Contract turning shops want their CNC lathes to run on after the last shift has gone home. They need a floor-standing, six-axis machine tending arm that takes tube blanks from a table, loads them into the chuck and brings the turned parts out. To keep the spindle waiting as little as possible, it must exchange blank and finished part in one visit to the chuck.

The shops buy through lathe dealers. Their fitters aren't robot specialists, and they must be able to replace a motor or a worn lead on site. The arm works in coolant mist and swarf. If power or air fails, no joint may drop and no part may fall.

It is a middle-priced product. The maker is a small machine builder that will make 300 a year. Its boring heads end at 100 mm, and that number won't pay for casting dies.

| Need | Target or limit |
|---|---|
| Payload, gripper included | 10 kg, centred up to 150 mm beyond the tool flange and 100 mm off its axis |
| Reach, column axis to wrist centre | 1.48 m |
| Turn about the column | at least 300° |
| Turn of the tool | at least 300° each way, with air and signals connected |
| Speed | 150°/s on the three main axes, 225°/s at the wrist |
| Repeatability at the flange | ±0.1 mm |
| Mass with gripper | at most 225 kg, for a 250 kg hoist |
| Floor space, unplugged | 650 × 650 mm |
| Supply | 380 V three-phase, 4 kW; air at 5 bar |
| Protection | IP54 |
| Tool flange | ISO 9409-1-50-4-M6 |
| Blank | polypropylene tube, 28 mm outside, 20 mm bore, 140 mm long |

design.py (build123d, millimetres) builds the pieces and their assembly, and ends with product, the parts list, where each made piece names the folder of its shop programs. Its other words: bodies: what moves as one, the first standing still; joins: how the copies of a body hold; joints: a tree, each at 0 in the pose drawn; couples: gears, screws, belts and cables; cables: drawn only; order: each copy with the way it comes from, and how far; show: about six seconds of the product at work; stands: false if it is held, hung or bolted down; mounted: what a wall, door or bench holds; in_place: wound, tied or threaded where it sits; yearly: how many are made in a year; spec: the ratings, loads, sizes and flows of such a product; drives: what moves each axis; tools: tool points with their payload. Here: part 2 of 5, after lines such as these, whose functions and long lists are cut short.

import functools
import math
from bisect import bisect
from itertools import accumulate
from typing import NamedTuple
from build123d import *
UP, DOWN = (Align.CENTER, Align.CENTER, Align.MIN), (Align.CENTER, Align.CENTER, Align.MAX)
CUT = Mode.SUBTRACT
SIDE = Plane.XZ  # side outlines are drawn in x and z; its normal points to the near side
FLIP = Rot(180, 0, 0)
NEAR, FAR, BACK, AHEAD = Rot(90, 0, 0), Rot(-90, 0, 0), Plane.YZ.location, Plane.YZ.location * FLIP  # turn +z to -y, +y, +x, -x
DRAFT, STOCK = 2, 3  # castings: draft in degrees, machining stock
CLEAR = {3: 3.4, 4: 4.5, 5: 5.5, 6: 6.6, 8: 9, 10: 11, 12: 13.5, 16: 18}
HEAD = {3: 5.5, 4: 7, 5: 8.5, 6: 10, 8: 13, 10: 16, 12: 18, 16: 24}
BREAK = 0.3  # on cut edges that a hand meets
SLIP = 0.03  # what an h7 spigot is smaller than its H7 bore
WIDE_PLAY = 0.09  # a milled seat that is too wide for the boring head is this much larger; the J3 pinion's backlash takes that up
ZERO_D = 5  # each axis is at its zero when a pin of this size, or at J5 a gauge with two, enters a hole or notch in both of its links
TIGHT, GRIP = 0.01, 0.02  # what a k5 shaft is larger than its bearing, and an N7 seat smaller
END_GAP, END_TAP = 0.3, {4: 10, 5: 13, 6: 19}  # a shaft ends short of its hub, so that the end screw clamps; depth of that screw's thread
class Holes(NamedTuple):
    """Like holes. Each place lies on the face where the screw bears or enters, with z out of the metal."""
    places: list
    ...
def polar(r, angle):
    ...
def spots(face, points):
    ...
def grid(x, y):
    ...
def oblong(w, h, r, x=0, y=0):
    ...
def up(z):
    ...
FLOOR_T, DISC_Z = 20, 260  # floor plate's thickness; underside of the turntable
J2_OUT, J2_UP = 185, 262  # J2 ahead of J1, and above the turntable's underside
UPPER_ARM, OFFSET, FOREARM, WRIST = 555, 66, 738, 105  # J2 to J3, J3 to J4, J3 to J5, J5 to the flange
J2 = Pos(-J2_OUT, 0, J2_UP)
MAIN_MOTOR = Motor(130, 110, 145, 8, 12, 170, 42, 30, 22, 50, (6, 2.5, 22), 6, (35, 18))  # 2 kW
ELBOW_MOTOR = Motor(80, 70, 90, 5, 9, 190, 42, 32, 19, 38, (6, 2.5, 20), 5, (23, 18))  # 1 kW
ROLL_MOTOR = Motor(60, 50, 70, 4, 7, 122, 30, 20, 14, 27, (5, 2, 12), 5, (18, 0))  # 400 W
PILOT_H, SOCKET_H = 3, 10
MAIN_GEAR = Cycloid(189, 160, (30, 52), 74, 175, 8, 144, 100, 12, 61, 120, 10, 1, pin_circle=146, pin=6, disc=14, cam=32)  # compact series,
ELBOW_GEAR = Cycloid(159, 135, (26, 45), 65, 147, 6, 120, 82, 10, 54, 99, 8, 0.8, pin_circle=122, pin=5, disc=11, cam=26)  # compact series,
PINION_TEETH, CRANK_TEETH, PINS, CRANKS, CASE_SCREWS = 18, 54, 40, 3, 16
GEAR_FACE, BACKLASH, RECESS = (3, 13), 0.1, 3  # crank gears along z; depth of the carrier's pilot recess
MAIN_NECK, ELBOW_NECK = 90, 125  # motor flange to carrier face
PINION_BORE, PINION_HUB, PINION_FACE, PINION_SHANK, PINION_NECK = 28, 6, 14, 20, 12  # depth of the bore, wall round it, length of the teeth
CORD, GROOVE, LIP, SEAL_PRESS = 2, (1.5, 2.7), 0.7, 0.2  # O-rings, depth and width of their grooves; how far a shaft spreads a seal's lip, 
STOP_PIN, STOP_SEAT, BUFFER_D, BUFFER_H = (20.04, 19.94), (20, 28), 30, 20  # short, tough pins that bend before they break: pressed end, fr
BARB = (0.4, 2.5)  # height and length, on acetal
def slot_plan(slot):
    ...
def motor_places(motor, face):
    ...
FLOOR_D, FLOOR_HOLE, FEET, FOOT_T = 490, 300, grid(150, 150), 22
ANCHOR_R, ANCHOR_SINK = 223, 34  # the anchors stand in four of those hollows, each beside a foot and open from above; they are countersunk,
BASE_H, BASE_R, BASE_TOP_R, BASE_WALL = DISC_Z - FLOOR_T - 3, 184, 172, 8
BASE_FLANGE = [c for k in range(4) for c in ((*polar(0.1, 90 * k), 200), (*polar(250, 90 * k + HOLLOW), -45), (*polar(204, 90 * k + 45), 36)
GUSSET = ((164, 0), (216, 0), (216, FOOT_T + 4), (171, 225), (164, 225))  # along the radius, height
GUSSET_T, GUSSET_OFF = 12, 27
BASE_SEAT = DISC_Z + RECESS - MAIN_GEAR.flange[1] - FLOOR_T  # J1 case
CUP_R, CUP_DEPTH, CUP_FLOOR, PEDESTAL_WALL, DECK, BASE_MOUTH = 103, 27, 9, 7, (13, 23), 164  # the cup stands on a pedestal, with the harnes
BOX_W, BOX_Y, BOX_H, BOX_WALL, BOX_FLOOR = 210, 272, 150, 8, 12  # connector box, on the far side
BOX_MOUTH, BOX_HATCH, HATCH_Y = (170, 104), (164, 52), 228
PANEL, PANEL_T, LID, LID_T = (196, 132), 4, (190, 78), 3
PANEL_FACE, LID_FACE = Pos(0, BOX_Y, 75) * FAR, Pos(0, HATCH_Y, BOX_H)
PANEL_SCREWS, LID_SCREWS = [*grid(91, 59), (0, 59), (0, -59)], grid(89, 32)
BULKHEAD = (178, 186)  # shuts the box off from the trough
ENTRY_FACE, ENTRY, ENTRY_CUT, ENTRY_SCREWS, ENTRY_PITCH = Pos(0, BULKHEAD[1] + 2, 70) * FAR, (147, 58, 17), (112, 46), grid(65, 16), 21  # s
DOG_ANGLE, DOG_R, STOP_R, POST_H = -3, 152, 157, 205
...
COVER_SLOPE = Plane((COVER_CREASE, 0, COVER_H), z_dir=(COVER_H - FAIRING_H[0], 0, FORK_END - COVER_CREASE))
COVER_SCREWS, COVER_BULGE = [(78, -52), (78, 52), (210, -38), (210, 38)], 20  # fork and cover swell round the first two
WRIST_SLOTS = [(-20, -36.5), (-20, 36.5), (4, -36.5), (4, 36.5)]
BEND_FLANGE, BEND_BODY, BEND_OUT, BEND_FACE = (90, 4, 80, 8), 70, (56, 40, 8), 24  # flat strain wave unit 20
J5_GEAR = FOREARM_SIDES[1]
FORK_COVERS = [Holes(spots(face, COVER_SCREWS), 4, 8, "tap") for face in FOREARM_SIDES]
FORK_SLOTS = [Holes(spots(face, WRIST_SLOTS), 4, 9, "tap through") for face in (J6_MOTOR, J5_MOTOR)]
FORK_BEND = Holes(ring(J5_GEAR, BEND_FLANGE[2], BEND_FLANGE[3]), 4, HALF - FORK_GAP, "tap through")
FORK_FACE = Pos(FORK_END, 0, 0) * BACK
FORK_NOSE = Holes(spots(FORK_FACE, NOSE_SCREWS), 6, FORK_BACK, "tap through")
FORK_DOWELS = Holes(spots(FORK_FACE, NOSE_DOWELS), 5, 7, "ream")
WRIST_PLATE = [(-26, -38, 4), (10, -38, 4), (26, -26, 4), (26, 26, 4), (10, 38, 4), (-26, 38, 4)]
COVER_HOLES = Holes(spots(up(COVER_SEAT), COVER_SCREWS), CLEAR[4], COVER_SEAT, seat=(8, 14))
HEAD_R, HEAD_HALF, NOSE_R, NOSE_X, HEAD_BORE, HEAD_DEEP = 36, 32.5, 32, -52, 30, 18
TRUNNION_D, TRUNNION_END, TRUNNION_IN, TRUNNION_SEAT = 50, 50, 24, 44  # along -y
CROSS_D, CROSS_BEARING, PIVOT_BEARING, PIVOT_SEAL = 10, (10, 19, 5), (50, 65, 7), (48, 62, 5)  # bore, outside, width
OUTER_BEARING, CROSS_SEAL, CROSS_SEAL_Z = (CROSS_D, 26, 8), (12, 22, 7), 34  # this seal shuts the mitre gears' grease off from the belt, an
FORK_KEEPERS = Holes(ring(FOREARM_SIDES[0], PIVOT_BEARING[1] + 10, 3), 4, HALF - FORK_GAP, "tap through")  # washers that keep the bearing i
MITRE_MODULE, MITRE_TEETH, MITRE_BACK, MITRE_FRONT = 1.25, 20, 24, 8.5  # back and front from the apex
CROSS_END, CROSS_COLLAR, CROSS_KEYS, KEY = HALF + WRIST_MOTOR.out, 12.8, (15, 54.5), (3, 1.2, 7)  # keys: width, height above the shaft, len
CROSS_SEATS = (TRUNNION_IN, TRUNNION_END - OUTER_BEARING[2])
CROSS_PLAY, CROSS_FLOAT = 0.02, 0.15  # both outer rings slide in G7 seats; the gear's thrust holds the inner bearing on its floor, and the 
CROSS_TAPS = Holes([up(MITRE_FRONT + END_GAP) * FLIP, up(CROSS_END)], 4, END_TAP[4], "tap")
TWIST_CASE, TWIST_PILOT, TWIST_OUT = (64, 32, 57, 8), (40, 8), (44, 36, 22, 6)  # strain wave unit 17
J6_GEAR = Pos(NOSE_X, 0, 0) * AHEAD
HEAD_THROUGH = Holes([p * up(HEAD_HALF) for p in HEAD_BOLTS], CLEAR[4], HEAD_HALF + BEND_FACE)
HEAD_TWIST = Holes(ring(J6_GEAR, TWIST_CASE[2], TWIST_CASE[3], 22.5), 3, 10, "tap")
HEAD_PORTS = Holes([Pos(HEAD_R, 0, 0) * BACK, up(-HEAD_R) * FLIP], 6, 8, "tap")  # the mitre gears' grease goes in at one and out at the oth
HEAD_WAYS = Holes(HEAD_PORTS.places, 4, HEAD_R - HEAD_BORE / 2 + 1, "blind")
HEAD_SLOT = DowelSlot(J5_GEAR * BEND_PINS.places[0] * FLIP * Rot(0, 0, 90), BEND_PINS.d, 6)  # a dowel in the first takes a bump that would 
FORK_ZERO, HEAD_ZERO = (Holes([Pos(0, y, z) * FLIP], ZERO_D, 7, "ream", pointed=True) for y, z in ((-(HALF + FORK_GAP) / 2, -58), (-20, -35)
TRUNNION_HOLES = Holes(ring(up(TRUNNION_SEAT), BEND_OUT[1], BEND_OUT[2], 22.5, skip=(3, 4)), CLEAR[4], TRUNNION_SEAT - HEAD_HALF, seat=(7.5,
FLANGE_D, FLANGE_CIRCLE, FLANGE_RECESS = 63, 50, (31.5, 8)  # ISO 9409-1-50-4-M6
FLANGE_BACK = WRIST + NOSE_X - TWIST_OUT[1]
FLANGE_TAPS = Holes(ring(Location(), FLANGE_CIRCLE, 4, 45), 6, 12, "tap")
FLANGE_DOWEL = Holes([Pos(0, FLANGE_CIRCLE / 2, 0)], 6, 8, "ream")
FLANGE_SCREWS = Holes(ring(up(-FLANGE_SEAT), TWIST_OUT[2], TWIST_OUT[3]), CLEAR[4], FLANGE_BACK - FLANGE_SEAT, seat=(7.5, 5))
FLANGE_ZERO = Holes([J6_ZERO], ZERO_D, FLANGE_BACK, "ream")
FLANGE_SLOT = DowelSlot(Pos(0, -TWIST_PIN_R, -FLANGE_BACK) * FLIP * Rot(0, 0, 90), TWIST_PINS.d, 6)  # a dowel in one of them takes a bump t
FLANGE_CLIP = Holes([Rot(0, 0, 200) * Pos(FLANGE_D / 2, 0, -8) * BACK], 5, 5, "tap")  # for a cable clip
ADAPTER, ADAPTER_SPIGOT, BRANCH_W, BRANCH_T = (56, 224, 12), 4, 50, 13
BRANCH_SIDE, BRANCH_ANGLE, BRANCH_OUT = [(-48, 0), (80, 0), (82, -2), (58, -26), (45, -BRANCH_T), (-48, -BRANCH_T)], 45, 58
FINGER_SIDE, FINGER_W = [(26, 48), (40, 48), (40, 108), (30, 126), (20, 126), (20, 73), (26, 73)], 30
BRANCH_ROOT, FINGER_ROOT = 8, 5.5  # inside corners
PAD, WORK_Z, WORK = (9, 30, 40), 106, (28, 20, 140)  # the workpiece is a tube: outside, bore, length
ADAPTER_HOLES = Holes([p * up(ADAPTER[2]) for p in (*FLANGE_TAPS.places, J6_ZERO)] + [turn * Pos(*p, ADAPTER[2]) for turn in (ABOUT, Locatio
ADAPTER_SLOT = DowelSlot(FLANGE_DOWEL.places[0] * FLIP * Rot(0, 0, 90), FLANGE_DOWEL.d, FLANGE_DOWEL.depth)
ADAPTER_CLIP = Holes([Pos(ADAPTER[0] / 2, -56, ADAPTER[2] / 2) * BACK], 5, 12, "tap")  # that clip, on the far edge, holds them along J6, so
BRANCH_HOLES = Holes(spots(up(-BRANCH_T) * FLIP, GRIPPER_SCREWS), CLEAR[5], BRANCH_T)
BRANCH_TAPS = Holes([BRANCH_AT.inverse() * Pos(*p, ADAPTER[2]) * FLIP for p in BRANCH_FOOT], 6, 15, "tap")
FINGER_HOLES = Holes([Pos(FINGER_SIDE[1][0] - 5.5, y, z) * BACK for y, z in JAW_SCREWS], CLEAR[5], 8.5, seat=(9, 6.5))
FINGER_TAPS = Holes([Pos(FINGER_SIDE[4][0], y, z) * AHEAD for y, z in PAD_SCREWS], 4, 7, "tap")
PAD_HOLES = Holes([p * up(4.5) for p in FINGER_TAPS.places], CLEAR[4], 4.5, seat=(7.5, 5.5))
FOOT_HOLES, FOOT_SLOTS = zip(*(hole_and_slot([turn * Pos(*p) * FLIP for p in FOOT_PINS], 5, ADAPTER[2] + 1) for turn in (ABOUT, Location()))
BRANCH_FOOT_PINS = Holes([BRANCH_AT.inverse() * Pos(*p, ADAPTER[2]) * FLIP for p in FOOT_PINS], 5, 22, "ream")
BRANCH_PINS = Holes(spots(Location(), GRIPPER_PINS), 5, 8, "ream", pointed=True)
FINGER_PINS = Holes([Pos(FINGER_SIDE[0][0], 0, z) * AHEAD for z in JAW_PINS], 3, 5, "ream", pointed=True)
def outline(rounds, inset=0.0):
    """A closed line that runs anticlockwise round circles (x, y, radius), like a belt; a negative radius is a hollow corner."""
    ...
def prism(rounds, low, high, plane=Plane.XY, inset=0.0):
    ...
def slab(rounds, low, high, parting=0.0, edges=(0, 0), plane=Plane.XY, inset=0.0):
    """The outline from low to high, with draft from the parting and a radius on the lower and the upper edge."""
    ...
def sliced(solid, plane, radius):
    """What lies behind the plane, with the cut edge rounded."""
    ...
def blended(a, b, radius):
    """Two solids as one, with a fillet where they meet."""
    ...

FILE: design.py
def dome(rounds, height, slope, inset, wall, edge):
    """A drafted cover whose back slopes down; with wall, the room in it."""
    solid = slab(rounds, -STOCK, height - wall, -STOCK, inset=inset + wall).split(slope.offset(-wall), Keep.BOTTOM)
    top = [f for f in solid.faces() if f.normal_at().Z > 0.8]
    return solid.fillet(edge, [e for f in top for e in f.edges() if not all(any(e.is_same(o) for o in g.edges()) for g in top)])


def ear(rounds, p, r, height):
    """A screw's boss in a cover, run into the nearest wall."""
    out = (outline(rounds).closest_points(Vertex(*p, 0))[0] - Vector(p)).normalized() * 2 * r
    return slab([(*p, r), (p[0] + out.X, p[1] + out.Y, 1.3 * r)], -STOCK - 1, height, height)


def rod(d, low, high, at=Location()):
    return Solid.make_cylinder(d / 2, high - low).moved(at * up(low))


def peg(d, low, high, at=Location()):
    """A round boss with draft, d across at low."""
    return Solid.make_cone(d / 2, d / 2 - abs(high - low) * math.tan(math.radians(DRAFT)), abs(high - low)).moved(at * up(low) * (FLIP if high < low else Location()))


def turned(points, at=Location()):
    """A half section (radius, z) turned about z."""
    return Solid.revolve(Face(Wire.make_polygon([(r, 0, z) for r, z in points])), 360, Axis.Z).moved(at)


def bore(d, depth, at, lead=0.5, over=12):
    """A seat below the place, with a lead-in chamfer."""
    return turned([(0, -depth), (d / 2, -depth), (d / 2, -lead), (d / 2 + lead, 0), (d / 2 + lead, over), (0, over)], at)


def cut(*tools):
    """Takes the solids, one by one, from the piece that is being built."""
    for tool in tools:
        add(tool, mode=CUT)


def drill(*groups):
    """Cuts the holes from the piece that is being built."""
    for holes in groups:
        past = 2 * (holes.kind in ("clear", "tap through"))
        tools = [rod(holes.d, -holes.depth - past, 1.5, p) for p in holes.places]
        if holes.pointed:
            tools = [turned([(0, -holes.depth - 0.3 * holes.d), (holes.d / 2, -holes.depth), (holes.d / 2, 1.5), (0, 1.5)], p) for p in holes.places]
        if holes.seat:
            tools = [turned([(0, -holes.depth - past), (holes.d / 2, -holes.depth - past), (holes.d / 2, 0), (holes.seat[0] / 2, 0), (holes.seat[0] / 2, holes.seat[1]), (0, holes.seat[1])], p) for p in holes.places]
        add(tools, mode=CUT)


def mill_slots(*slots):
    """Cuts the dowels' slots from the piece that is being built."""
    cut(*(prism(slot_plan(slot), -slot.depth, 1, Plane(slot.place)) for slot in slots))


def section(x, y0, y1, z0, z1, n):
    """The outline across X at x, widest at z = 0 and with draft from there. n: 2 an ellipse, 3 full, 6 nearly square."""
    y, half, edges = (y0 + y1) / 2, (y1 - y0) / 2, []
    for high in (z1, z0):
        lean = math.tan(math.radians(DRAFT)) * abs(high) * min(n - 2, 1)
        turns = [k * math.pi / 400 for k in range(401)]
        rise = [abs(math.sin(t)) ** (2 / n) if 0 < k < 400 else 0 for k, t in enumerate(turns)]
        fine = [Vector(x, y + (half - lean * r) * math.copysign(abs(math.cos(t)) ** (2 / n), math.cos(t)), high * r) for t, r in zip(turns, rise)]
        run = [0, *accumulate((b - a).length for a, b in zip(fine, fine[1:]))]
        marks = [(bisect(run, s := run[-1] * k / 12) - 1, s) for k in range(1, 12)]
        points = [fine[0], *(fine[i] + (fine[i + 1] - fine[i]) * ((s - run[i]) / (run[i + 1] - run[i])) for i, s in marks), fine[-1]]
        ways = [Vector(0, -lean, way * high).normalized() * (run[-1] / 12) for way in (1, -1)]
        edges.append(Edge.make_spline(points, ways, parameters=list(range(13)), scale=False))
    return Wire(edges)


def body(rows, count=20):
    """A smooth solid along X through rows (x, z from, to, -y from, to, fullness), parted at y = 0."""
    steps = [b[0] - a[0] for a, b in zip(rows, rows[1:])]
    rates = [[(v - u) / h for u, v in zip(a, b)] for a, b, h in zip(rows, rows[1:], steps)]
    slopes = [rates[0], *([2 * p * q / (p + q) if p * q > 0 else 0 for p, q in zip(a, b)] for a, b in zip(rates, rates[1:])), rates[-1]]
    sections = []
    for i in range(count):
        x = rows[0][0] + i * sum(steps) / (count - 1)
        k = min(bisect([r[0] for r in rows], x), len(steps)) - 1
        t, h = (x - rows[k][0]) / steps[k], steps[k]
        row = [(1 + 2 * t) * (1 - t) ** 2 * a + t * (1 - t) ** 2 * h * p + t * t * (3 - 2 * t) * b + t * t * (t - 1) * h * q for a, b, p, q in zip(rows[k], rows[k + 1], slopes[k], slopes[k + 1])]
        sections.append(SIDE * section(*row))
    return Solid.make_loft(sections)


def between(x0, x1, reach=200, slope=DRAFT):
    """All between two planes across X that lean in from the parting y = 0."""
    lean = reach * math.tan(math.radians(slope))
    points = [(x0, 0), (x0 + lean, -reach), (x1 - lean, -reach), (x1, 0), (x1 - lean, reach), (x0 + lean, reach)]
    return Solid.extrude(Face(Wire.make_polygon([(x, y, -400) for x, y in points])), (0, 0, 800))


def block(x0, x1, y0, y1, z0, z1):
    return Solid.make_box(x1 - x0, y1 - y0, z1 - z0).moved(Pos(x0, y0, z0))


def flank(module, teeth, r, thinner=BACKLASH):
    """Half the angle of an involute tooth at radius r."""
    base, involute = module * teeth / 2 * math.cos(math.radians(20)), lambda a: math.tan(a) - a
    return math.degrees((math.pi / 2 - thinner / module) / teeth + involute(math.radians(20)) - involute(math.acos(min(base / r, 1))))


def gear_face(module, teeth, longer=0.0):
    """A spur gear with a tooth on +x."""
    root, tip = module * (teeth / 2 - 1.25), module * (teeth / 2 + 1) + longer
    low = max(root, module * teeth / 2 * math.cos(math.radians(20)))
    edges = []
    for k in range(teeth):
        at = lambda r, side, k=k: (*polar(r, 360 * k / teeth + side * flank(module, teeth, r)), 0)
        edges += [Edge.make_three_point_arc(*(at(r, side) for r in (low, (low + tip) / 2, tip))) for side in (-1, 1)]
        edges += [Edge.make_three_point_arc(at(tip, -1), at(tip, 0), at(tip, 1)), Edge.make_line(at(root, 1), at(root, -1, k + 1))]
        edges += [Edge.make_line(at(root, side), at(low, side)) for side in (-1, 1) if low > root]
    return Face(Wire(edges))


# ---- Floor plate and base
def make_floor_plate():
    with BuildPart() as plate:
        Cylinder(FLOOR_D / 2, FLOOR_T, align=UP)
        chamfer(plate.edges().filter_by(GeomType.CIRCLE), BREAK)
        Hole(FLOOR_HOLE / 2)
        drill(FLOOR_TAPS, FLOOR_DOWELS, FLOOR_EYES)
        with Locations(*FLOOR_ANCHORS.places):
            CounterSinkHole(FLOOR_ANCHORS.d / 2, ANCHOR_SINK / 2, counter_sink_angle=90)
    return plate.part


def base_shell(z, inset=0.0):
    return BASE_R + (BASE_TOP_R - BASE_R) * z / BASE_H - inset


@functools.cache
def base_outside():
    """The base as cast, before its cores are taken out."""
    with BuildPart() as base:
        add(turned([(0, -STOCK), (BASE_R, -STOCK), (BASE_TOP_R, BASE_H), (0, BASE_H)]))
        fillet(base.edges().group_by(Axis.Z)[-1], 4)
        add(slab(BASE_FLANGE, -STOCK, FOOT_T + 2, -STOCK, (0, 4)))
        for k in range(4):  # two gussets beside each foot
            for side in (-1, 1):
                with Locations(Rot(0, 0, 45 + 90 * k) * Pos(0, side * GUSSET_OFF, 0)):
                    add(gusset())
        add(slab(oblong(BOX_W + 10, 160, 12, 0, BOX_Y - 60), -STOCK, BOX_H + STOCK, -STOCK).split(Plane((0, BOX_Y + 5.5, 0), z_dir=(0, 1, 0.02)), Keep.BOTTOM))
        add(slab(POST_BULGE, BOX_H, BASE_H, BOX_H).moved(POST))
        inner, outer = RACE_R + RACE_LIP, base_shell(BASE_H, BASE_WALL)
        add(turned([(inner + 1, RACE_FLOOR[1]), (outer - 1, RACE_FLOOR[1]), (outer, BASE_H + 1), (inner, BASE_H + 1)]), mode=CUT)  # the dog's race
        add(peg(BUFFER_D, RACE_FLOOR[1] - 1, POST_H + STOCK, POST))
    return base.part


def gusset():
    (r0, _), (r1, _), (_, low), (r2, high), _ = GUSSET
    plan = lambda z, r, t: Wire.make_polygon([(r0 - z / 100, -t, z), (r, -t, z), (r, t, z), (r0 - z / 100, t, z)])
    return Solid.make_loft([plan(FOOT_T - 2, r1, GUSSET_T / 2 + 3), plan(high, r2, GUSSET_T / 2 - 3)], True)


@functools.cache
def base_rooms():
    """The cores: the trough and the cup, joined to the connector box by the bulkhead's window; and the room under the deck and in the pedestal."""
    cup, pilot, hollow, wide, roof = BASE_SEAT - CUP_DEPTH, MAIN_GEAR.pilot / 2 - STOCK, CUP_R - PEDESTAL_WALL, BOX_W - 2 * BOX_WALL, BOX_H - 20
    with BuildPart() as trough:
        add(turned([(0, cup + STOCK), (pilot - 1, cup + STOCK), (pilot, BASE_SEAT + STOCK), (CUP_R, BASE_SEAT + STOCK), (CUP_R, DECK[1] + 4), (CUP_R + 4, DECK[1]), (base_shell(DECK[1], BASE_WALL), DECK[1]),
                    (base_shell(RACE_FLOOR[0], BASE_WALL), RACE_FLOOR[0]), (RACE_R, RACE_FLOOR[0]), (RACE_R, BASE_H), (0, BASE_H)]))
        cut(prism(POST_BOSS, POST_H - STOP_SEAT[1] - 10, POST_H).moved(POST), rod(22, CUP_R - BASE_R + 3, 0, BASE_SPOKE.places[0]))
        add(prism(oblong(wide, 50, 8, 0, BULKHEAD[0] - 25), DECK[1], roof))
        add(prism(oblong(wide, 72, 8, 0, BULKHEAD[1] + 36), BOX_FLOOR, roof))
        add(prism(oblong(*ENTRY[:2], 4), -3, 0, Plane(ENTRY_FACE), -1), mode=CUT)  # pad for the entry frame's gasket
        add(prism(oblong(*ENTRY_CUT, 8), -BASE_ENTRY.depth - 1, STOCK + 1, Plane(ENTRY_FACE)))
        add(prism(oblong(*BOX_MOUTH, 8), -20, STOCK + 6, Plane(PANEL_FACE)))
        add(prism(oblong(*BOX_HATCH, 8), -24, STOCK, Plane(LID_FACE)))
    low = cup - CUP_FLOOR - STOCK
    return trough.part, turned([(0, -STOCK), (BASE_MOUTH, -STOCK), (BASE_MOUTH, DECK[0]), (hollow + 4, DECK[0]), (hollow, DECK[0] + 4), (hollow, low), (0, low)])


def make_base():
    with BuildPart() as base:
        add(base_outside())
        cut(*base_rooms())
        cut(block(-300, 300, -300, 300, -10, 0), block(-130, 130, BOX_Y, 300, -10, 200), block(-130, 130, HATCH_Y - LID[1] / 2 - 1, 300, BOX_H, BOX_H + 10))
        cut(rod(2 * CUP_R + 6, BASE_SEAT, BASE_SEAT + 10), rod(BUFFER_D + 2, POST_H, BASE_H + 1, POST))
        add(bore(MAIN_GEAR.pilot + WIDE_PLAY, CUP_DEPTH, up(BASE_SEAT), 1), mode=CUT)
        mill_slots(BASE_SLOT)
        drill(BASE_ANCHORS, BASE_DOWEL, BASE_CASE, BASE_PLUGS, BASE_SPOKE, BASE_DRAINS, BASE_STOP, BASE_ZERO, BASE_CLIP, BASE_EARTH, BASE_ENTRY, BASE_PANEL, BASE_LID)
    return base.part


# ---- Turntable
def table_shell(inset, edge):
    cheek = sliced(slab(CHEEK, inset - TABLE_FAR, 160, edges=(4, 0), plane=SIDE, inset=inset), CHEEK_FACE.offset(-inset), edge)
    tail = sliced(slab(TAIL, inset - TABLE_FAR + 2, 130, edges=(edge - 2, 0), plane=SIDE, inset=inset), TAIL_FACE.offset(-inset), edge)
    return cheek, tail


@functools.cache
def table_outside():
    with BuildPart() as disc:
        with BuildSketch(SIDE):
            with BuildLine():
                Polyline(DISC_CROWN[1], (0, DISC_CROWN[1][1] + 8), (0, -10), (DISC_SKIRT, -10), (DISC_SKIRT, DISC_RIM[0]), (DISC_R, DISC_RIM[0] + 2), (DISC_R, DISC_RIM[1] - 3), (DISC_R - 4, DISC_RIM[1]))
                ThreePointArc((DISC_R - 4, DISC_RIM[1]), *DISC_CROWN)
            make_face()
        revolve(axis=Axis.Z)
        add(between(-2 * STOCK, 200, 190, 1.1).moved(Rot(0, -90, 0)), mode=Mode.INTERSECT)
    with BuildPart() as table:
        add(blended(disc.part.solid(), blended(*table_shell(0, 8), 8), 7))
        add([slab(RIM_LUG, -8, 50, plane=SIDE), sliced(slab(LEDGE, *LEDGE_OUT, LEDGE_OUT[0], plane=SIDE), LEDGE_SLOPE, 2)])
        add(peg(44, -TABLE_FAR, 0, J2_STOPS[0]))  # boss for the forward stop
        cut(peg(2 * J2_RECESS + 4, -115, J2_MOTOR_Y - STOCK, J2 * FAR), peg(2 * J2_RECESS + 1.5, TABLE_FAR + 1, J2_GEAR_Y + RECESS + STOCK, J2 * FAR))
    return table.part


def chamber(at):
    """The cored grease chamber between a main motor and its reducer."""
    return turned([(0, -MAIN_NECK - STOCK), (MAIN_MOTOR.pilot / 2 - STOCK, -MAIN_NECK - STOCK), (MAIN_MOTOR.pilot / 2 - STOCK, -GEAR_WALL - 6), (MAIN_MOTOR.pilot / 2 - STOCK - 6, -GEAR_WALL),
                   (GEAR_HOLE, -GEAR_WALL), (GEAR_HOLE, RECESS + 10), (0, RECESS + 10)], at)


def grease_way():
    """Cored from J1's chamber to under its plug."""
    fill = TABLE_FILL.places[0].position
    return prism([(fill.X, 0, 6), (-40, 0, 6)], RECESS + GEAR_WALL + 6, fill.Z - TABLE_FILL.depth)

@functools.cache
def table_room():
    fill = TABLE_FILL.places[0].position
    with BuildPart() as room:
        add(table_shell(TABLE_WALL, 4))
        add(block(-300, 300, -200, 200, -20, TABLE_FLOOR), mode=CUT)
        add(turned([(0, TABLE_FLOOR), (122, TABLE_FLOOR), (122, 26), (70, 54), (0, 54)]))  # under the disc's crown
        add((prism(WELL, J2_UP - 70, 380, inset=-7) & block(-120, WELL_WALL[1], -99, 99, 0, 400)) - block(WELL_WALL[0], 0, -99, 0, 0, 400), mode=CUT)  # the well's front wall
        add(prism(WELL, J1_MOTOR_Z + 20, 380))
        add(turned([(0, -1), (72, -1), (72, RECESS + GEAR_WALL), (61, RECESS + GEAR_WALL + 8), (61, J1_MOTOR_Z), (0, J1_MOTOR_Z)]), mode=CUT)  # J1 pedestal
        add(prism(oblong(124, 124, 14), J1_MOTOR_Z - MOTOR_WALL, J1_MOTOR_Z + STOCK), mode=CUT)
        add(turned([(0, -140), (J2_RECESS + 9, -140), (J2_RECESS + 9, J2_MOTOR_Y + MOTOR_WALL), (61, J2_MOTOR_Y + MOTOR_WALL), (61, J2_GEAR_Y - GEAR_WALL), (72, J2_GEAR_Y - GEAR_WALL), (80, J2_GEAR_Y - 10),
                    (BOSS_R + 2, J2_GEAR_Y - 6), (BOSS_R + 2, 90), (0, 90)], J2 * FAR), mode=CUT)  # J2 drum
        cut(*(rod(34, -STOP_SEAT[1] - 10, 0, at) for at in J2_STOPS), rod(22, -45, 0, TABLE_PORT.places[0]))
        add(prism([(fill.X, 0, 14), (-50, 0, 14)], 0, fill.Z), mode=CUT)  # boss for J1's grease plug
        add([rod(d, -28, 10, at) for d, at in TABLE_WAYS] + [prism(oblong(*LOOP_HOLE, LOOP_R), -12, 30)])
    return room.part


def make_turntable():
    with BuildPart() as table:
        add(table_outside())
        cut(table_room(), chamber(J1_GEAR), grease_way(), chamber(J2_GEAR))
        cut(block(-200, 200, -200, 200, -20, 0), prism(oblong(128, 128, 14), J1_MOTOR_Z, J1_MOTOR_Z + 6), block(-60, 60, -ZERO_BLOCK[1] / 2, ZERO_BLOCK[1] / 2, 0, 9).moved(ZERO_AT))
        cut(rod(2 * J2_RECESS - 2, -8, 0, J2_MOTOR), rod(2 * J2_RECESS - 2, RECESS, RECESS + 6, J2_GEAR), rod(J2_SHROUD[0], TABLE_FAR - J2_SHROUD[1], 99, J2 * FAR))
        for gear, motor in ((J1_GEAR, J1_MOTOR), (J2_GEAR, J2_MOTOR)):
            cut(bore(MAIN_GEAR.carrier, RECESS, gear * up(RECESS), over=1), bore(MAIN_MOTOR.pilot, PILOT_H + 2, motor * FLIP, over=1))
        cut(prism(DOG_PLAN, -1, DOG_SUNK, inset=-0.05).moved(DOG_AT), prism(DOG_FLAT, DOG_SEAT, DOG_SEAT + 12).moved(DOG_AT))
        mill_slots(*TABLE_SLOTS)
        drill(*TABLE_CARRIERS, *TABLE_MOTORS, TABLE_RIM, TABLE_DOG, TABLE_LUG, TABLE_PIN, TABLE_TAIL, TABLE_CHEEK, TABLE_EYE, TABLE_ZERO, TABLE_STOP, TABLE_CLIP)
        drill(TABLE_FILL, TABLE_PORT, TABLE_SPOKE)
    return table.part


# ---- Upper arm
@functools.cache
def arm_outside():
    with BuildPart() as arm:
        channel = blended(slab(ARM_PLATE, ARM_WEB, ARM_HUB + 1, ARM_WEB, (0, 4)), slab(ARM_CHANNEL, ARM_WEB + 1, ARM_RIM + STOCK, ARM_WEB), 3)
        add(blended(channel, slab(ARM_SPINE, ARM_WEB - SPINE_H, ARM_WEB + 2, ARM_WEB, (6, 0)), 6))
        add([slab(lug, ARM_WEB - SPINE_H - 1, ARM_WEB, ARM_WEB, (2, 0)) for lug in ARM_LUGS])
        add(slab(ARM_EAR, ARM_WEB, ARM_EAR_Z, ARM_WEB, (0, 2)))
        add([slab(lug, -LUG_H, ARM_WEB, ARM_WEB, (2, 0)) for lug in ARM_STOPS])
        add([slab([*lug, (UPPER_ARM - 50, lug[0][1] / 2, LUG_R)][::way], low, high, ARM_WEB, edges) for lug, way in zip(ARM_STOPS, (-1, 1))
             for low, high, edges in ((ARM_WEB, ARM_HUB - 9, (0, 2)), (1, ARM_WEB, (0, 0)))])  # the lugs' roots
        add([peg(gear.od + 8, ARM_WEB, -STOCK, Pos(x, 0, 0)) for gear, x, _, _ in ARM_HUBS])
    return arm.part


def arm_room():
    top = ARM_RIM + STOCK
    with BuildPart() as room:
        add(slab(ARM_CHANNEL, ARM_FLOOR, top, top, (4, 0), inset=ARM_WALL + 1))
        add(slab(ARM_SPINE, ARM_WEB - SPINE_H + 8, ARM_FLOOR + 1, ARM_FLOOR + 1, inset=7))
        add([peg(gear.od + 12, -10, ARM_HUB + 1, Pos(x, 0, 0)) for gear, x, _, _ in ARM_HUBS], mode=CUT)
        add(block(0, UPPER_ARM, -80, 80, ARM_RIM - ARM_WALL, top + 1).cut(*(rod(2 * r, 0, top + 2, Pos(x, 0, 0)) for x, r in ARM_HATCHES)), mode=CUT)  # the box's fourth wall
        add([peg(28, -2, ARM_CLIP_Z, Pos(p.position.X, p.position.Y)) for p in ARM_CLIPS.places], mode=CUT)
        cut(peg(22, -2, ARM_CLIP_Z + STOCK, EARTH_BOSS))
        add([peg(d, ARM_FLOOR - ARM_RIM - 1, STOCK + 1, p) for d, holes in ((16, ARM_COVER), (26, ARM_PLUGS)) for p in holes.places], mode=CUT)
    return room.part


def make_upper_arm():
    with BuildPart() as arm:
        add(arm_outside())
        add(arm_room(), mode=CUT)
        add(block(-ARM_GATE, 700, -150, 150, -50, ARM_RIM), mode=Mode.INTERSECT)
        for gear, x, _, cup in ARM_HUBS:
            cut(rod(gear.od + 10, -6, 0, Pos(x, 0, 0)), bore(gear.pilot + WIDE_PLAY, cup, Pos(x, 0, 0) * FLIP, 1, 1))
        cut(prism(ARM_NOTCH, -LUG_H, ARM_NOTCH_Z))
        drill(*ARM_CASES, ARM_PLUGS, ARM_OUTLETS, ARM_CLIPS, ARM_EARTH, ARM_COVER, ARM_ZERO, ARM_BLANK)
    return arm.part


def hatch_cover(k):
    with BuildPart() as cover:
        add(prism(ARM_COVERS[k], 0, ARM_COVER_T, inset=2))
        with Locations(*ARM_COVER_SCREWS[k]):
            Hole(CLEAR[4] / 2)
        with Locations(ARM_WAYS[k]):
            Hole(ARM_WAY_D / 2)
        with Locations(ARM_PLUGS.places[k] * up(-ARM_RIM)):
            Hole(8)
    return cover.part


def make_arm_cover():
    return hatch_cover(0)


def make_arm_tip_cover():
    return hatch_cover(1)


# ---- Elbow
@functools.cache
def elbow_outside():
    with BuildPart() as elbow:
        add(body(HOOD, 14))
        add(between(ELBOW_FRONT - STOCK - 2, HOOD_END), mode=Mode.INTERSECT)
        add(slab(ELBOW_SIDE, -ELBOW_CAST, -ELBOW_NEAR + 1, edges=(0, 7), plane=SIDE))
        add(peg(108, -ELBOW_NEAR - 2, ELBOW_NECK - ELBOW_GEAR_Y + STOCK, NEAR))
        add(prism(BELT_CASE, -20, 20, Plane(CASE_FACE)) & between(ELBOW_BACK - BACK_WALL - 1, ELBOW_BACK + STOCK + 3, 120, 1.5))
        add([slab(lug, -half, half, plane=SIDE) for lug, half in TOP_LUGS])
    return elbow.part


@functools.cache
def elbow_rooms():
    """The cores: along J4, and the grease chamber along J3."""
    with BuildPart() as roll:
        add(prism(oblong(112, 56, 10, -3, 68), -ELBOW_CORE_Y, 56, SIDE))
        cut(rod(28, -STOP_SEAT[1] - 8, 0, J3_STOP))
        mouth, case, flange, shaft = ROLL_FLANGE[0] / 2 - 2, ROLL_BODY[0] / 2 - STOCK, TUBE_FLANGE[0] / 2 + STOCK, ROLL_WAY[0] / 2 - STOCK
        add(turned([(0, 30), (mouth, 30), (mouth, STOCK), (case, STOCK), (case, -32), (flange, -32), (flange, -46), (shaft, -46), (shaft, -175), (0, -175)], J4_GEAR))
    with BuildPart() as lift:
        add(prism([(-10, -8, 42), (10, -8, 42)], -ELBOW_CORE_Y, 52, SIDE))
        add([rod(ELBOW_MOTOR.pilot - 2 * STOCK, -ELBOW_NECK - STOCK, -100, J3_GEAR), rod(44, -35, RECESS + STOCK, J3_GEAR)])
    return roll.part, lift.part


def make_elbow_housing():
    with BuildPart() as elbow:
        add(elbow_outside())
        add(elbow_rooms(), mode=CUT)
        cut(block(-130, ELBOW_FRONT, -90, 90, -50, 200), block(ELBOW_BACK, 100, -130, 90, -70, 200), block(HOOD_STEP, 100, -90, 90, ELBOW_TOP, 210))
        cut(block(HOOD_STEP, 100, ELBOW_FAR, 90, -90, 200), rod(112, -10, 0, J3_MOTOR))
        cut(bore(ELBOW_GEAR.carrier + WIDE_PLAY, RECESS, J3_GEAR * up(RECESS)), bore(ELBOW_MOTOR.pilot, PILOT_H + 2, J3_MOTOR * FLIP))
        cut(rod(ROLL_FLANGE[0] + 2, 0, 30, J4_GEAR), bore(ROLL_BODY[0], ROLL_BODY[1] + 1.5, J4_GEAR, over=1))
        cut(rod(ROLL_WAY[0], -ROLL_WAY[1], 0, ROLL_BACK), bore(ROLL_BEARING[1] + SLIP, ROLL_BEARING_SEAT, ROLL_BACK))
        cut(*(prism(rounds, -BACK_WALL - 3, 1, Plane(J4_MOTOR)) for rounds in (ROLL_WINDOW, ROLL_PLUG_WAY)))
        cut(rod(ZERO_D, -HOOD_NOTCH_L, 1, HOOD_NOTCH))
        mill_slots(ELBOW_DOWEL_SLOT)
        drill(ELBOW_CARRIER, ELBOW_MOTOR_TAPS, ELBOW_ROLL, ELBOW_SLOTS, ELBOW_CAP, ELBOW_CASE, ELBOW_VALVES, ELBOW_STOP, ELBOW_ZERO, ELBOW_FILL)
    return elbow.part


def belt_cover_outside():
    return dome(BELT_CASE, CASE_DEPTH, CASE_SLOPE, 0, 0, 8)


def belt_cover_room():
    with BuildPart() as room:
        add(dome(BELT_CASE, CASE_DEPTH, CASE_SLOPE, 0, CASE_WALL, 4))
        add([ear(BELT_CASE, p, 8.5, CASE_DEPTH) for p in CASE_SCREWS_AT], mode=CUT)
        cut(rod(BUSH_BOSS, 0, CASE_DEPTH, BUSH_AT))
    return room.part


def make_belt_cover():
    with BuildPart() as cover:
        add(belt_cover_outside())
        add(belt_cover_room(), mode=CUT)
        split(bisect_by=Plane.XY)
        cut(bore(SLEEVE_BUSH[1] - GRIP, SLEEVE_BUSH[2], BUSH_AT * FLIP), rod(SLEEVE_BUSH[1] - 1, 0, SLEEVE_BUSH[2] + BUSH_RELIEF, BUSH_AT))
        drill(CASE_HOLES, CASE_WAY, CASE_VENT, CASE_BLANKS)
    return cover.part


# ---- Forearm
@functools.cache
def forearm_outside():
    with BuildPart() as forearm:
        add(body(FOREARM_ROWS))
        add(between(SEAM_X - STOCK - 1, RING_X[1] + STOCK + 1), mode=Mode.INTERSECT)
        pad = [*((x, z, r + WINDOW_LAND) for x, z, r in WINDOW), (*FAIRING_SCREWS[1], FAIRING_BOSS)]
        add(slab(pad, -HALF - FAIRING_STOCK, HALF + FAIRING_STOCK, plane=SIDE))
    return forearm.part


@functools.cache
def forearm_room():
    with BuildPart() as room:
        add(body(FOREARM_ROOM))
        add([rod(RING_PILOT - 2 * STOCK, -160, -110, BACK), rod(NOSE_HOLE - 2 * STOCK, SEAM_X - 10, -490, BACK)])
    return room.part


def make_forearm():
    x = RING_X[1] - FLANGE_T
    with BuildPart() as forearm:
        add(forearm_outside())
        add(forearm_room(), mode=CUT)
        add(block(SEAM_X, RING_X[1], -99, 99, -99, 99), mode=Mode.INTERSECT)
        cut(block(-600, x, -99, -HALF, -99, 99), block(-600, x, HALF, 99, -99, 99))  # side flutes and the fairings' seats
        add([prism([(*p, FLUTE_R) for p in FLUTE[::-1]], -70, 70, SIDE).moved(turn) for turn in (Location(), FLIP)], mode=CUT)
        cut(bore(RING_PILOT, 5, Pos(RING_X[1], 0, 0) * BACK), rod(NOSE_HOLE, -1, NOSE_T + 4, SEAM * BACK), prism(NOSE_WAY, -1, NOSE_T + 4, Plane(SEAM * BACK)))
        cut(*(prism(WINDOW, -WINDOW_DEPTH, 1, Plane(face)) for face in FOREARM_SIDES))
        mill_slots(FOREARM_SLOT)
        drill(FOREARM_FLANGE, FOREARM_NOSE, *FOREARM_FAIRINGS, FOREARM_PORTS, FOREARM_DOWEL)
    return forearm.part


@functools.cache
def make_near_fairing():
    high, low = FAIRING_H
    slope = Plane((SEAM_X, 0, high), z_dir=(high - low, 0, FAIRING[2][0] - SEAM_X))
    with BuildPart() as fairing:
        add(sliced(prism(FAIRING, 0, high + 1), slope, 2.5))
        add(prism(WINDOW, -1, 3, inset=2), mode=CUT)
        drill(FAIRING_HOLES)
    return fairing.part


def make_far_fairing():
    with BuildPart() as fairing:
        add(make_near_fairing().mirror(Plane.XZ))
    return fairing.part


# ---- Wrist
@functools.cache
def fork_outside():
    with BuildPart() as fork:
        add(slab([*FORK_SIDE[:2], *[(x + STOCK + 1, z + 0.4 * math.copysign(1, -z), r) for x, z, r in FORK_SIDE[2:4]], *FORK_SIDE[4:]], -HALF - STOCK, HALF + STOCK, plane=SIDE))
        add([peg(COVER_BULGE + 4, 0, side * (HALF + STOCK), NEAR * Pos(*p)) for p in COVER_SCREWS[:2] for side in (-1, 1)])
    return fork.part


@functools.cache
def fork_rooms():
    """The cores: the gap between the cheeks, and the motor bay."""
    with BuildPart() as bay:
        add(prism(FORK_ROOM, 9 - HALF, HALF - 9, SIDE))
        add(prism(FORK_WINDOW, -HALF - STOCK, HALF + STOCK, SIDE))
    return prism(FORK_SLOT, -FORK_GAP, FORK_GAP, SIDE), bay.part


def make_wrist_fork():
    with BuildPart() as fork:
        add(fork_outside())
        add(fork_rooms(), mode=CUT)
        add(block(-99, FORK_END, -HALF, HALF, -99, 99), mode=Mode.INTERSECT)
        cut(bore(BEND_BODY, 15, J5_GEAR), bore(PIVOT_BEARING[1] - GRIP, PIVOT_BEARING[2], FOREARM_SIDES[0]), rod(PIVOT_SEAL[1], -15, 0, FOREARM_SIDES[0]))
        cut(rod(FORK_HOLE, -FORK_BACK - 1, 1, FORK_FACE), prism(NOSE_WAY, -FORK_BACK - 1, 1, Plane(FORK_FACE)))
        drill(*FORK_COVERS, *FORK_SLOTS, FORK_BEND, FORK_KEEPERS, FORK_NOSE, FORK_DOWELS, FORK_ZERO)
    return fork.part


def wrist_cover_outside():
    with BuildPart() as cover:
        add(dome(FORK_SIDE, COVER_H, COVER_SLOPE, 1, 0, 7))
        add([peg(COVER_BULGE, -STOCK, COVER_SEAT, Pos(*p)) for p in COVER_SCREWS[:2]])
    return cover.part


def wrist_cover_room():
    with BuildPart() as room:
        add(dome(FORK_SIDE, COVER_H, COVER_SLOPE, 1, COVER_WALL, 3))
        add([ear(FORK_SIDE, p, 6, COVER_H) for p in COVER_SCREWS], mode=CUT)
    return room.part


@functools.cache
def make_wrist_cover():
    with BuildPart() as cover:
        add(wrist_cover_outside())
        add(wrist_cover_room(), mode=CUT)
        split(bisect_by=Plane.XY)
        drill(COVER_HOLES)
    return cover.part


@functools.cache
def head_outside():
    with BuildPart() as head:
        add([peg(2 * HEAD_R, 0, side * (HEAD_HALF + STOCK), NEAR) for side in (-1, 1)])
        add(rod(2 * NOSE_R, 0, 70, AHEAD) & between(NOSE_X - STOCK - 1, 50))
    return head.part

def make_wrist_head():
    with BuildPart() as head:
        add(head_outside())
        add(block(NOSE_X, 50, -HEAD_HALF, HEAD_HALF, -50, 50), mode=Mode.INTERSECT)
        cut(bore(HEAD_BORE, HEAD_HALF + HEAD_DEEP, NEAR * up(HEAD_HALF)), bore(BEND_OUT[0], HEAD_HALF - BEND_FACE, FAR * up(HEAD_HALF)))
        cut(bore(TWIST_PILOT[0], TWIST_PILOT[1] + 0.5, J6_GEAR), rod(HEAD_BORE - 1, NOSE_X + 1, 0, J6_GEAR))
        mill_slots(HEAD_SLOT)
        drill(HEAD_THROUGH, HEAD_TWIST, HEAD_PORTS, HEAD_WAYS, HEAD_ZERO)
    return head.part


def trunnion_profile(stock=0.0):
    """Spigot, seal's track and journal. The track passes the pivot bearing untouched and has a long lead-in for the lip; the journal slides in by hand."""
    spigot, track, journal, step = (HEAD_BORE - SLIP) / 2, PIVOT_SEAL[0] / 2 + stock, (TRUNNION_D - SLIP) / 2 + stock, HALF - PIVOT_BEARING[2] - 0.5
    return [(spigot - 0.5, TRUNNION_IN), (spigot, TRUNNION_IN + 0.5), (spigot, HEAD_HALF), (track - 0.9, HEAD_HALF), (track, HEAD_HALF + 2.5), (track, step), (journal - 0.5, step), (journal, step + 0.5),
            (journal, TRUNNION_END - 0.5), (journal - 0.5, TRUNNION_END)]


def make_trunnion():
    """Carries the head in the near cheek, and the cross shaft's two bearings and its seal."""
    floor = CROSS_SEATS[1] - CROSS_FLOAT
    with BuildPart() as trunnion:
        add(turned([(0, TRUNNION_IN), *trunnion_profile(), (0, TRUNNION_END)]))
        cut(rod(CROSS_BEARING[1] - 2, 0, TRUNNION_END), bore(CROSS_BEARING[1] + CROSS_PLAY, CROSS_BEARING[2], up(TRUNNION_IN) * FLIP, 0.3))
        cut(bore(OUTER_BEARING[1] + CROSS_PLAY, TRUNNION_END - floor, up(TRUNNION_END), 0.3), bore(CROSS_SEAL[1], floor - CROSS_SEAL_Z, up(floor), over=1))
        drill(TRUNNION_HOLES)
    return trunnion.part


def key_at(z, shaft, key):
    """The middle of a key's underside, on +x of its shaft."""
    return Pos(shaft / 2 + key[1] - key[0], 0, z) * BACK * Rot(0, 0, 90)


def make_key(key=KEY, taller=0):
    with BuildPart() as piece:
        with BuildSketch():
            SlotOverall(key[2], key[0])
        extrude(amount=key[0] + taller)
    return piece.part


def cross_profile(stock=0.0):
    """From the gear's end to the pulley's. The collar between the bearings is the seal's track, with a long lead-in for the lip."""
    slip, seat, track, (inner, outer), start = (CROSS_D - SLIP) / 2, (CROSS_D + TIGHT) / 2 + stock, CROSS_SEAL[0] / 2 + stock, CROSS_SEATS, MITRE_FRONT + END_GAP
    first, last = inner + CROSS_BEARING[2], outer + OUTER_BEARING[2]
    return [(slip - 0.5, start), (slip, start + 0.5), (slip, inner), (seat, inner), (seat, first), (track, first), (track, outer - 1.5), (CROSS_SEAL[0] / 2 - 0.5, outer),
            (seat, outer), (seat, last), (slip, last), (slip, CROSS_END - 0.5), (slip - 0.5, CROSS_END)]


def make_cross_shaft():
    with BuildPart() as shaft:
        add(turned([(0, MITRE_FRONT + END_GAP), *cross_profile(), (0, CROSS_END)]))
        add([make_key().moved(key_at(z, CROSS_D, KEY)) for z in CROSS_KEYS], mode=CUT)
        drill(CROSS_TAPS)
    return shaft.part


def make_tool_flange():
    back, collar = -FLANGE_BACK, TWIST_OUT[0] / 2 + 2.5
    with BuildPart() as flange:
        add(turned([(0, back - 3), (collar, back - 3), (collar, back + 1), (FLANGE_D / 2 - 0.5, back + 1), (FLANGE_D / 2, back + 1.5), (FLANGE_D / 2, -0.5), (FLANGE_D / 2 - 0.5, 0), (0, 0)]))
        cut(bore(*FLANGE_RECESS, Location()), bore(TWIST_OUT[0], 3, up(back - 3) * FLIP), rod(10, back - 1, 0))
        mill_slots(FLANGE_SLOT)
        drill(FLANGE_TAPS, FLANGE_DOWEL, FLANGE_SCREWS, FLANGE_ZERO, FLANGE_CLIP)
    return flange.part


# ---- Small pieces of the base and the drives
def make_connector_plate():
    with BuildPart() as plate:
        with BuildSketch():
            RectangleRounded(*PANEL, 6)
            for at, (length, _) in zip(CONNECTORS, CONNECTOR_SIZES):
                with Locations(at):
                    RectangleRounded(length, CONNECTOR[1], 3, mode=CUT)
            with Locations(*PANEL_SCREWS):
                Circle(CLEAR[5] / 2, mode=CUT)
            with Locations(INLET_AT):
                Circle(INLET_D / 2 + 0.25, mode=CUT)
        extrude(amount=PANEL_T)
        drill(PANEL_TAPS, PANEL_EARTH)
    return plate.part


def make_battery_lid():
    with BuildPart() as lid:
        with BuildSketch():
            RectangleRounded(*LID, 6)
            with Locations(*LID_SCREWS):
                Circle(CLEAR[4] / 2, mode=CUT)
        extrude(amount=LID_T)
        drill(LID_TAPS, LID_STANDOFFS)
    return lid.part


def make_brake_board():
    with BuildPart() as board:
        Box(*BOARD, align=UP)
        with Locations(*BOARD_SCREWS):
            Hole(1.6)
    return board.part


def make_stop_dog():
    _, width, flange, tooth, depth = DOG
    with BuildPart() as dog:
        add(prism(DOG_PLAN, -flange, 0))
        Box(tooth, width, depth, align=DOWN)
        drill(DOG_TAPS)
    return dog.part


def make_stop_pin():
    tight, free, (_, seated), length = STOP_PIN[0] / 2, STOP_PIN[1] / 2, STOP_SEAT, STOP_SEAT[1] + BUFFER_H
    with BuildPart() as pin:
        add(turned([(0, 0), (tight - 0.5, 0), (tight, 0.5), (tight, seated), (free, seated), (free, length - 0.5), (free - 0.5, length), (0, length)]))
    return pin.part


def make_zero_block():
    with BuildPart() as piece:
        Box(ZERO_BLOCK[0], ZERO_BLOCK[1] - ZERO_PLAY, ZERO_BLOCK[2], align=UP)
        with Locations((0, 0, ZERO_BLOCK[2])):
            Box(ZERO_NOTCH[0], ZERO_BLOCK[1], ZERO_NOTCH[1], align=DOWN, mode=CUT)
        drill(ZERO_HOLES)
    return piece.part


def pinion_profile(gear, motor, neck):
    """The turned blank's outside (radius, z), from the motor's end to the teeth; z is counted from the motor's flange."""
    start, end, hub, shank = motor.out - PINION_BORE, neck + PINION_FACE, motor.shaft / 2 + PINION_HUB, PINION_SHANK / 2
    waist, tip = gear.module * (PINION_TEETH / 2 - 1.5), gear.module * (PINION_TEETH / 2 + 1)
    return [(hub - 0.5, start), (hub, start + 0.5), (hub, motor.out + 5), (shank, motor.out + 5 + hub - shank), (shank, neck - PINION_NECK - 6), (waist, neck - PINION_NECK),
            (waist, neck - 2 * (tip - waist)), (tip, neck), (tip, end - 0.5), (tip - 0.5, end)]


def pinion(gear, motor, neck):
    outside, (width, high, _) = pinion_profile(gear, motor, neck), motor.key
    start, end = outside[0][1], outside[-1][1]
    with BuildPart() as gaps:
        add(rod(30, neck - PINION_NECK, end + 1))
        extrude(gear_face(gear.module, PINION_TEETH, 0.1).moved(up(neck - PINION_NECK)), 40, (0, 0, 1), mode=CUT)
    with BuildPart() as piece:
        add(turned([(0, start), *outside, (0, end)]))
        cut(gaps.part, bore(motor.shaft, PINION_BORE, up(start) * FLIP), rod(CLEAR[motor.end_screw], start, end + 1))
        cut(rod(motor.shaft + 2 * high + 1.5, motor.out - 3, motor.out), block(0, motor.shaft / 2 + high + 0.3, -width / 2, width / 2, start - 1, motor.out - 1))  # keyway and its run-out
    return piece.part


@functools.cache
def make_main_pinion():
    return pinion(MAIN_GEAR, MAIN_MOTOR, MAIN_NECK)


def make_elbow_pinion():
    return pinion(ELBOW_GEAR, ELBOW_MOTOR, ELBOW_NECK)


def motor_plate(rounds, slots, way):
    """Carries a 60 mm motor; it slides along its slots to tighten the belt."""
    with BuildPart() as plate:
        add(prism(rounds, 0, PLATE_T))
        with BuildSketch():
            Circle(ROLL_MOTOR.pilot / 2 + 0.15)
            with Locations(*slots):
                SlotCenterToCenter(SLOT, CLEAR[4], rotation=way)
        extrude(amount=PLATE_T, mode=CUT)
        drill(PLATE_TAPS)
    return plate.part


def make_roll_motor_plate():
    return motor_plate(ROLL_PLATE, ROLL_SLOTS, 90)


def make_wrist_motor_plate():
    return motor_plate(WRIST_PLATE, WRIST_SLOTS, 0)


def roll_profile():
    """The J4 shaft's outside, from the spigot that enters the reducer to the pulley's end."""
    (flange, thick, spigot), seat, slip, past = TUBE_FLANGE, (TUBE_END + TIGHT) / 2, (TUBE_END - SLIP) / 2, TUBE_SHOULDER + ROLL_BEARING[2]
    return [(slip - 0.5, -spigot), (slip, 0.5 - spigot), (slip, 0), (flange / 2, 0), (flange / 2, thick), (TUBE_D / 2, thick), (TUBE_D / 2, TUBE_SHOULDER), (seat, TUBE_SHOULDER), (seat, past), (slip, past),
            (slip, TUBE_LENGTH - 0.5), (slip - 0.5, TUBE_LENGTH)]


def make_roll_shaft():
    flat = TUBE_BACK + SET_SCREW_Z
    with BuildPart() as shaft:
        add(turned([(TUBE_BORE / 2, -TUBE_FLANGE[2]), *roll_profile(), (TUBE_BORE / 2, TUBE_LENGTH)]))
        cut(block(TUBE_END / 2 - TUBE_FLAT, 20, -10, 10, flat - 5, flat + 5))  # flat for the pulley's set screw
        drill(TUBE_HOLES)
    return shaft.part


def make_bearing_cap():
    with BuildPart() as cap:
        Cylinder(ROLL_CAP[1] / 2, ROLL_CAP[2], align=UP)
        Hole(ROLL_CAP[0] / 2)
        with PolarLocations(CAP_CIRCLE / 2, CAP_SCREWS, -90):
            Hole(CLEAR[4] / 2)
    return cap.part


def make_output_ring():
    (collar, deep), spigot, top = RING_COLLAR, (RING_PILOT - SLIP) / 2, RING_T + RING_SPIGOT
    with BuildPart() as piece:
        add(turned([(0, -deep), (collar / 2, -deep), (collar / 2, 0), (RING_D / 2 - 1, 0), (RING_D / 2, 1), (RING_D / 2, RING_T - 1), (RING_D / 2 - 1, RING_T), (spigot, RING_T),
                    (spigot, top - 0.5), (spigot - 0.5, top), (0, top)]))
        cut(bore(ROLL_OUT[0], deep, up(-deep) * FLIP), rod(ROLL_HOLLOW, -1, top - SLEEVE_SEAT[1]), bore(SLEEVE_SEAT[0], top, up(top)), rod(ZERO_D, 0, RING_T, RING_NOTCH))
        drill(RING_TAPS, RING_HOLES)
    return piece.part


def barb(r):
    """The end of a spigot of radius r that snaps over the face z = 0."""
    high, long = BARB
    return [(r - high, -long), (r + high, -0.5), (r + high, 0), (r, 0)]


def make_cable_sleeve():
    """Keeps the wrist's leads off the spinning J4 shaft; z is counted from the end in the output ring."""
    seat, long, journal, step = SLEEVE_SEAT[0] / 2 + 0.04, SLEEVE_SEAT[1], SLEEVE_JOURNAL[0] / 2, SLEEVE_LENGTH - SLEEVE_JOURNAL[1]
    with BuildPart() as sleeve:
        add(turned([(SLEEVE_BORE / 2, -BARB[1]), *barb(seat), (seat, long), (SLEEVE_D / 2, long), (SLEEVE_D / 2, step), (journal, step + 1), (journal, SLEEVE_LENGTH - 2), (journal - 0.8, SLEEVE_LENGTH),
                    (SLEEVE_BORE / 2, SLEEVE_LENGTH)]))
    return sleeve.part


# ---- Valves and hose stay
def make_valve_bracket():
    (x0, x1, y0, y1), (g0, g1, low), (n0, n1, high), (web, tip), t = BRACKET, GUARD, GUARD_NOTCH, TONGUE_Y, BRACKET_T
    with BuildPart() as bracket:
        add(prism(oblong(x1 - x0, y1 - y0, 6, (x0 + x1) / 2, (y0 + y1) / 2), ELBOW_TOP, DECK_Z))
        with BuildSketch(Plane.YZ.offset(g0)) as side:
            Polygon((y0, DECK_Z), (GUARD_Y, DECK_Z), (GUARD_Y, low), (GUARD_Y + t, low), (GUARD_Y + t, ELBOW_TOP), (y0, ELBOW_TOP), align=None)
            for corner, radius in (((GUARD_Y, DECK_Z), 2 * t), ((GUARD_Y + t, ELBOW_TOP), t)):
                fillet(side.vertices().sort_by_distance((*corner, 0))[0], radius)
        extrude(amount=g1 - g0, dir=(1, 0, 0))
        with BuildSketch(Plane.YZ.offset(TONGUE_X[0])) as tongue:
            Polygon((y1, ELBOW_TOP), (web, ELBOW_TOP), (web, TONGUE_Z), (tip, TONGUE_Z), (tip, TONGUE_Z + t), (web + t, TONGUE_Z + t), (web + t, DECK_Z), (y1, DECK_Z), align=None)
            for corner, radius in (((web + t, DECK_Z), 2 * t), ((web, ELBOW_TOP), t), ((web, TONGUE_Z), 2 * t), ((web + t, TONGUE_Z + t), t)):
                fillet(tongue.vertices().sort_by_distance((*corner, 0))[0], radius)
        extrude(amount=TONGUE_X[1] - TONGUE_X[0], dir=(1, 0, 0))
        cut(prism(oblong(n1 - n0, 100, 8, (n0 + n1) / 2, high - 50), 50, 70, SIDE), prism(DECK_SLOT, ELBOW_TOP, DECK_Z))
        with Locations(*VALVE_SCREWS, *(p.position for p in spots(STAY_AT, STAY_SCREWS))):
            Hole(CLEAR[5] / 2, 400)
        drill(BRACKET_TAPS, TONGUE_CLIPS)
    return bracket.part


def make_manifold():
    with BuildPart() as manifold:
        Box(*MANIFOLD, align=UP)
        drill(MANIFOLD_HOLES, MANIFOLD_TAPS, MANIFOLD_GALLERIES, MANIFOLD_FEEDS, MANIFOLD_PORTS, MANIFOLD_SPARE, MANIFOLD_CROSS)
    return manifold.part


def make_stay_block():
    with BuildPart() as piece:
        Box(*STAY_BLOCK, align=UP)
        drill(STAY_HOLES, STAY_SEAT, STAY_TAPS)
    return piece.part


def make_hose_stay():
    (first, slant, last), (run, rise) = STAY_LEGS, polar(STAY_LEGS[1], STAY_ANGLE)
    with BuildPart() as stay:
        with BuildLine(SIDE):
            FilletPolyline((0, 0), (-first, 0), (-first - run, rise), (-first - run - last, rise), radius=STAY_R)
        with BuildSketch(Plane.YZ):
            Circle(STAY_D / 2)
        sweep()
    return stay.part


def make_hose_guide():
    with BuildPart() as guide:
        add(prism(GUIDE_SIDE, 0, GUIDE[2]))
        Hole(STAY_D / 2 + 0.05)
        with Locations((0, GUIDE_UP)):
            Hole(GUIDE_HOLE / 2)
        drill(GUIDE_TAP)
    return guide.part


def make_hose_bush():
    (inside, flange, thick), seat, long = BUSH, GUIDE_HOLE / 2 - 0.05, GUIDE[2] + 0.2
    with BuildPart() as bush:
        add(turned([(inside / 2 + 1, -BARB[1]), *barb(seat), (seat, long), (flange / 2, long), (flange / 2, long + thick), (inside / 2 + 1, long + thick), (inside / 2, long + thick - 1), (inside / 2, 1 - BARB[1])]))
    return bush.part


# ---- Double gripper
def make_adapter_plate():
    with BuildPart() as plate:
        add(prism(oblong(*ADAPTER[:2], 5), 0, ADAPTER[2]))
        Cylinder((FLANGE_RECESS[0] - SLIP) / 2, ADAPTER_SPIGOT, align=DOWN)
        chamfer(plate.edges().group_by(Axis.Z)[0], 0.4)
        mill_slots(ADAPTER_SLOT, *FOOT_SLOTS)
        drill(ADAPTER_HOLES, *FOOT_HOLES, ADAPTER_CLIP)
    return plate.part


def make_gripper_branch():
    with BuildPart() as branch:
        with BuildSketch(SIDE) as side:
            Polygon(*BRANCH_SIDE[::-1], align=None)
            fillet(side.vertices().sort_by_distance((*BRANCH_SIDE[4], 0))[0], BRANCH_ROOT)
        extrude(amount=BRANCH_W / 2, both=True)
        drill(BRANCH_HOLES, BRANCH_TAPS, BRANCH_FOOT_PINS, BRANCH_PINS)
    return branch.part


def make_finger():
    with BuildPart() as finger:
        with BuildSketch(SIDE) as side:
            Polygon(*FINGER_SIDE, align=None)
            fillet(side.vertices().sort_by_distance((*FINGER_SIDE[-1], 0))[0], FINGER_ROOT)
        extrude(amount=FINGER_W / 2, both=True)
        drill(FINGER_HOLES, FINGER_TAPS, FINGER_PINS)
    return finger.part


def make_finger_pad():
    with BuildPart() as pad:
        with Locations((FINGER_SIDE[4][0] - PAD[0] / 2, 0, WORK_Z)):
            Box(*PAD)
        cut(rod(WORK[0], -20, 20, up(WORK_Z) * FAR))
        drill(PAD_HOLES)
    return pad.part


def make_workpiece():
    with BuildPart() as work:
        Cylinder(WORK[0] / 2, WORK[2], align=UP)
        Hole(WORK[1] / 2)
    return work.part


# ---- Bought: servo motors (origin on the flange's face, shaft along +z)
def stator_end(motor):
    return motor.brake + motor.cap - motor.length


def sockets(motor):
    """Where the power and the encoder plug bear."""
    return [Pos(motor.side / 2 + 2, 0, z) * BACK for z in (stator_end(motor) + motor.sockets[0] / 2 + 3, motor.cap / 2 - motor.length)]


def motor_section(motor, low, high, inset=0.0):
    """A square with a flute at each corner, where the flange's screws are reached."""
    with BuildPart() as part:
        add(prism(oblong(motor.side, motor.side, motor.side / 8), low, high, inset=inset))
        cut(*(prism(oblong(40, 40, HEAD[motor.screw] / 2 + 1, 19 - HEAD[motor.screw] / 2, 19 - HEAD[motor.screw] / 2), low - 1, high + 1).moved(Rot(0, 0, a) * Pos(*polar(motor.circle / 2, 45))) for a in range(0, 360, 90)))
    return part.part


def socket(d, at):
    with BuildPart() as part:
        add(prism(oblong(d + 2, d + 2, 2), -8, 0).moved(at))
        add(rod(d, 0, SOCKET_H - 2, at))
    return part.part


@functools.cache
def make_stator(motor):
    pilot = (motor.pilot - SLIP) / 2
    with BuildPart() as stator:
        add(prism(oblong(motor.side, motor.side, 2), -motor.flange, 0) & rod(motor.circle + HEAD[motor.screw] + 7, -20, 0))
        add(motor_section(motor, stator_end(motor), -motor.flange))
        add(turned([(0, 0), (pilot, 0), (pilot, PILOT_H - 0.5), (pilot - 0.5, PILOT_H), (0, PILOT_H)]))
        if motor.sockets[0]:
            add(socket(motor.sockets[0], sockets(motor)[0]))
        if motor.sockets[1]:  # the motors that close a grease chamber
            cut(rod(motor.pilot + 2 + 2 * GROOVE[1], -GROOVE[0], 0) - rod(motor.pilot + 2, -3, 0))
        cut(rod(motor.shaft + 3.1, -motor.length, 5), rod(motor.shaft + 10, PILOT_H - 1, 5), rod(motor.side / 2 + 1, -motor.length, -motor.flange - 6))
        drill(Holes(motor_places(motor, Location()), CLEAR[motor.screw], motor.flange - 2))
    return stator.part


def keyed_end(d, start, end, key, screw, tap):
    """A shaft's end with its key on +x, tapped for an end screw."""
    with BuildPart() as shaft:
        add(turned([(0, start), ((d - SLIP) / 2, start), ((d - SLIP) / 2, end - 0.5), (d / 2 - 0.5, end), (0, end)]))
        add(make_key((key[0] - SLIP, *key[1:])).moved(key_at(end - 2 - key[2] / 2, d, key)))
        cut(rod(screw, end - tap, end))
    return shaft.part


@functools.cache
def make_rotor(motor):
    journal, low, high = motor.shaft / 2 + 1.5, stator_end(motor) + 0.5, -motor.flange - 6.5
    with BuildPart() as rotor:
        add(turned([(0, 8 - motor.length), (journal, 8 - motor.length), (journal, low), (motor.side / 4, low), (motor.side / 4, high), (journal, high), (journal, PILOT_H), (0, PILOT_H)]))
        add(keyed_end(motor.shaft, PILOT_H, motor.out, motor.key, motor.end_screw, END_TAP[motor.end_screw]))
    return rotor.part


@functools.cache
def make_brake(motor):
    with BuildPart() as brake:
        add(motor_section(motor, motor.cap - motor.length, stator_end(motor), 0.8))
        Hole(motor.shaft / 2 + 1.55, motor.length)
        for at in spots(up(motor.cap - motor.length) * FLIP, grid(0.28 * motor.side, 0.44 * motor.side)):  # the heads of its tie screws
            add(rod(motor.side / 20, 0, motor.side / 32, at))
            cut(hexagon(motor.side / 40, motor.side / 80, 9).moved(at))
    return brake.part
